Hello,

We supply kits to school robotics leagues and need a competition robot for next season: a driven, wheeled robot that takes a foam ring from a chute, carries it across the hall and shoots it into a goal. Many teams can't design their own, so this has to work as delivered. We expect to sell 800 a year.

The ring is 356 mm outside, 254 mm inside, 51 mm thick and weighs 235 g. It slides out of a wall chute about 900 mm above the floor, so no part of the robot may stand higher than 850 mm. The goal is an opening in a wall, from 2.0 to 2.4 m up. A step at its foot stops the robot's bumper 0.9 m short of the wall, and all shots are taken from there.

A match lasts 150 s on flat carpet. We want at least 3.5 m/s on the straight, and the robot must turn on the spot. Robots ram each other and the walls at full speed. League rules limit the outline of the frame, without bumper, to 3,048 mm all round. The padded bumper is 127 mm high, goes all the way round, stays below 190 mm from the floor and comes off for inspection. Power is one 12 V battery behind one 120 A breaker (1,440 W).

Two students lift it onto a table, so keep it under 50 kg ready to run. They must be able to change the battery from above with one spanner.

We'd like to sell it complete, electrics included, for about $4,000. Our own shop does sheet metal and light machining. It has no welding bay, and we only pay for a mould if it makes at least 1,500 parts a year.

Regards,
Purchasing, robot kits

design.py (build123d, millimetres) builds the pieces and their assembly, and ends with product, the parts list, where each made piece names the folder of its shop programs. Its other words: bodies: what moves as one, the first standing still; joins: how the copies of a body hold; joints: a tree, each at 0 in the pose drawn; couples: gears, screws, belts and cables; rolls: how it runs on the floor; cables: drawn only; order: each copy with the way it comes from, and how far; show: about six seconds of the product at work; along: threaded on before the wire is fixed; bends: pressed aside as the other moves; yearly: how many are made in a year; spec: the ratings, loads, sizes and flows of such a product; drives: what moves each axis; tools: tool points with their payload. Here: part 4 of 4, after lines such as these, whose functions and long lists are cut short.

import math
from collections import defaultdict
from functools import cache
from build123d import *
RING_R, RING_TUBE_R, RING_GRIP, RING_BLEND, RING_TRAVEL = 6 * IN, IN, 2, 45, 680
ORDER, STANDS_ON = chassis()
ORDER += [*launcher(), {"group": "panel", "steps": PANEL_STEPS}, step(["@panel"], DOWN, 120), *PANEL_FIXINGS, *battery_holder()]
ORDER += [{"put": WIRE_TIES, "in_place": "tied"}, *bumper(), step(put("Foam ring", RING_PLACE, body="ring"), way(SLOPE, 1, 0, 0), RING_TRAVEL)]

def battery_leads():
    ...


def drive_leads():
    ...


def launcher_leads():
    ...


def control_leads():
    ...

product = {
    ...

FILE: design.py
    # Supply: one 12 V 18 Ah battery, 6 AWG through the two-pole plug; plus through the 120 A main breaker, whose red button cuts everything, minus straight to the hub.
    # Driving takes 4 x 27 = 108 A; the launcher runs only while parked, at 2 x 27 A. The 2 s peaks, 240 A and 160 A, are within the 10 s for which thermal breakers carry twice their rating.
    # 12 V, six 40 A branches, 12 AWG: hub to motor controllers 1 to 4, on to the left and right drive motors; to 5, feed motor; to 6, launch motor. Each pair ends in a keyed plug.
    # 12 V, two 10 A branches, 18 AWG: hub to the robot controller, and to the radio power module, which gives the radio 18 V 1 A over its Ethernet lead.
    # CAN pair: robot controller, motor controllers 6, 4, 3, 2, 1, 5, ended in the hub. Ethernet: robot controller, power module, radio.
    # Signal lamp: a twin lead from the robot controller's 12 V lamp output. The emergency stop is on the driver's laptop; there are no brakes, encoders or sensors.
    "cables": battery_leads() + drive_leads() + launcher_leads() + control_leads(),
    "order": ORDER,
    "show": [
        {"move": {"roll": 500}, "seconds": 1.5},
        {"move": {"launch wheel": 1440}, "seconds": 1},
        {"move": {"launch wheel": 3600, "feed wheel": 1440, "ring": RING_TRAVEL}, "seconds": 1, "steady": True},
        {"move": {"launch wheel": 1440, "feed wheel": 0, "ring": 0}, "seconds": 1.2},
        {"move": {"roll": 0}, "seconds": 1.3},
    ],
    "spec": {"grams": 40800, "volts": 12, "watts": 1440},  # the mass is an estimate, 90 lb ready to run
}
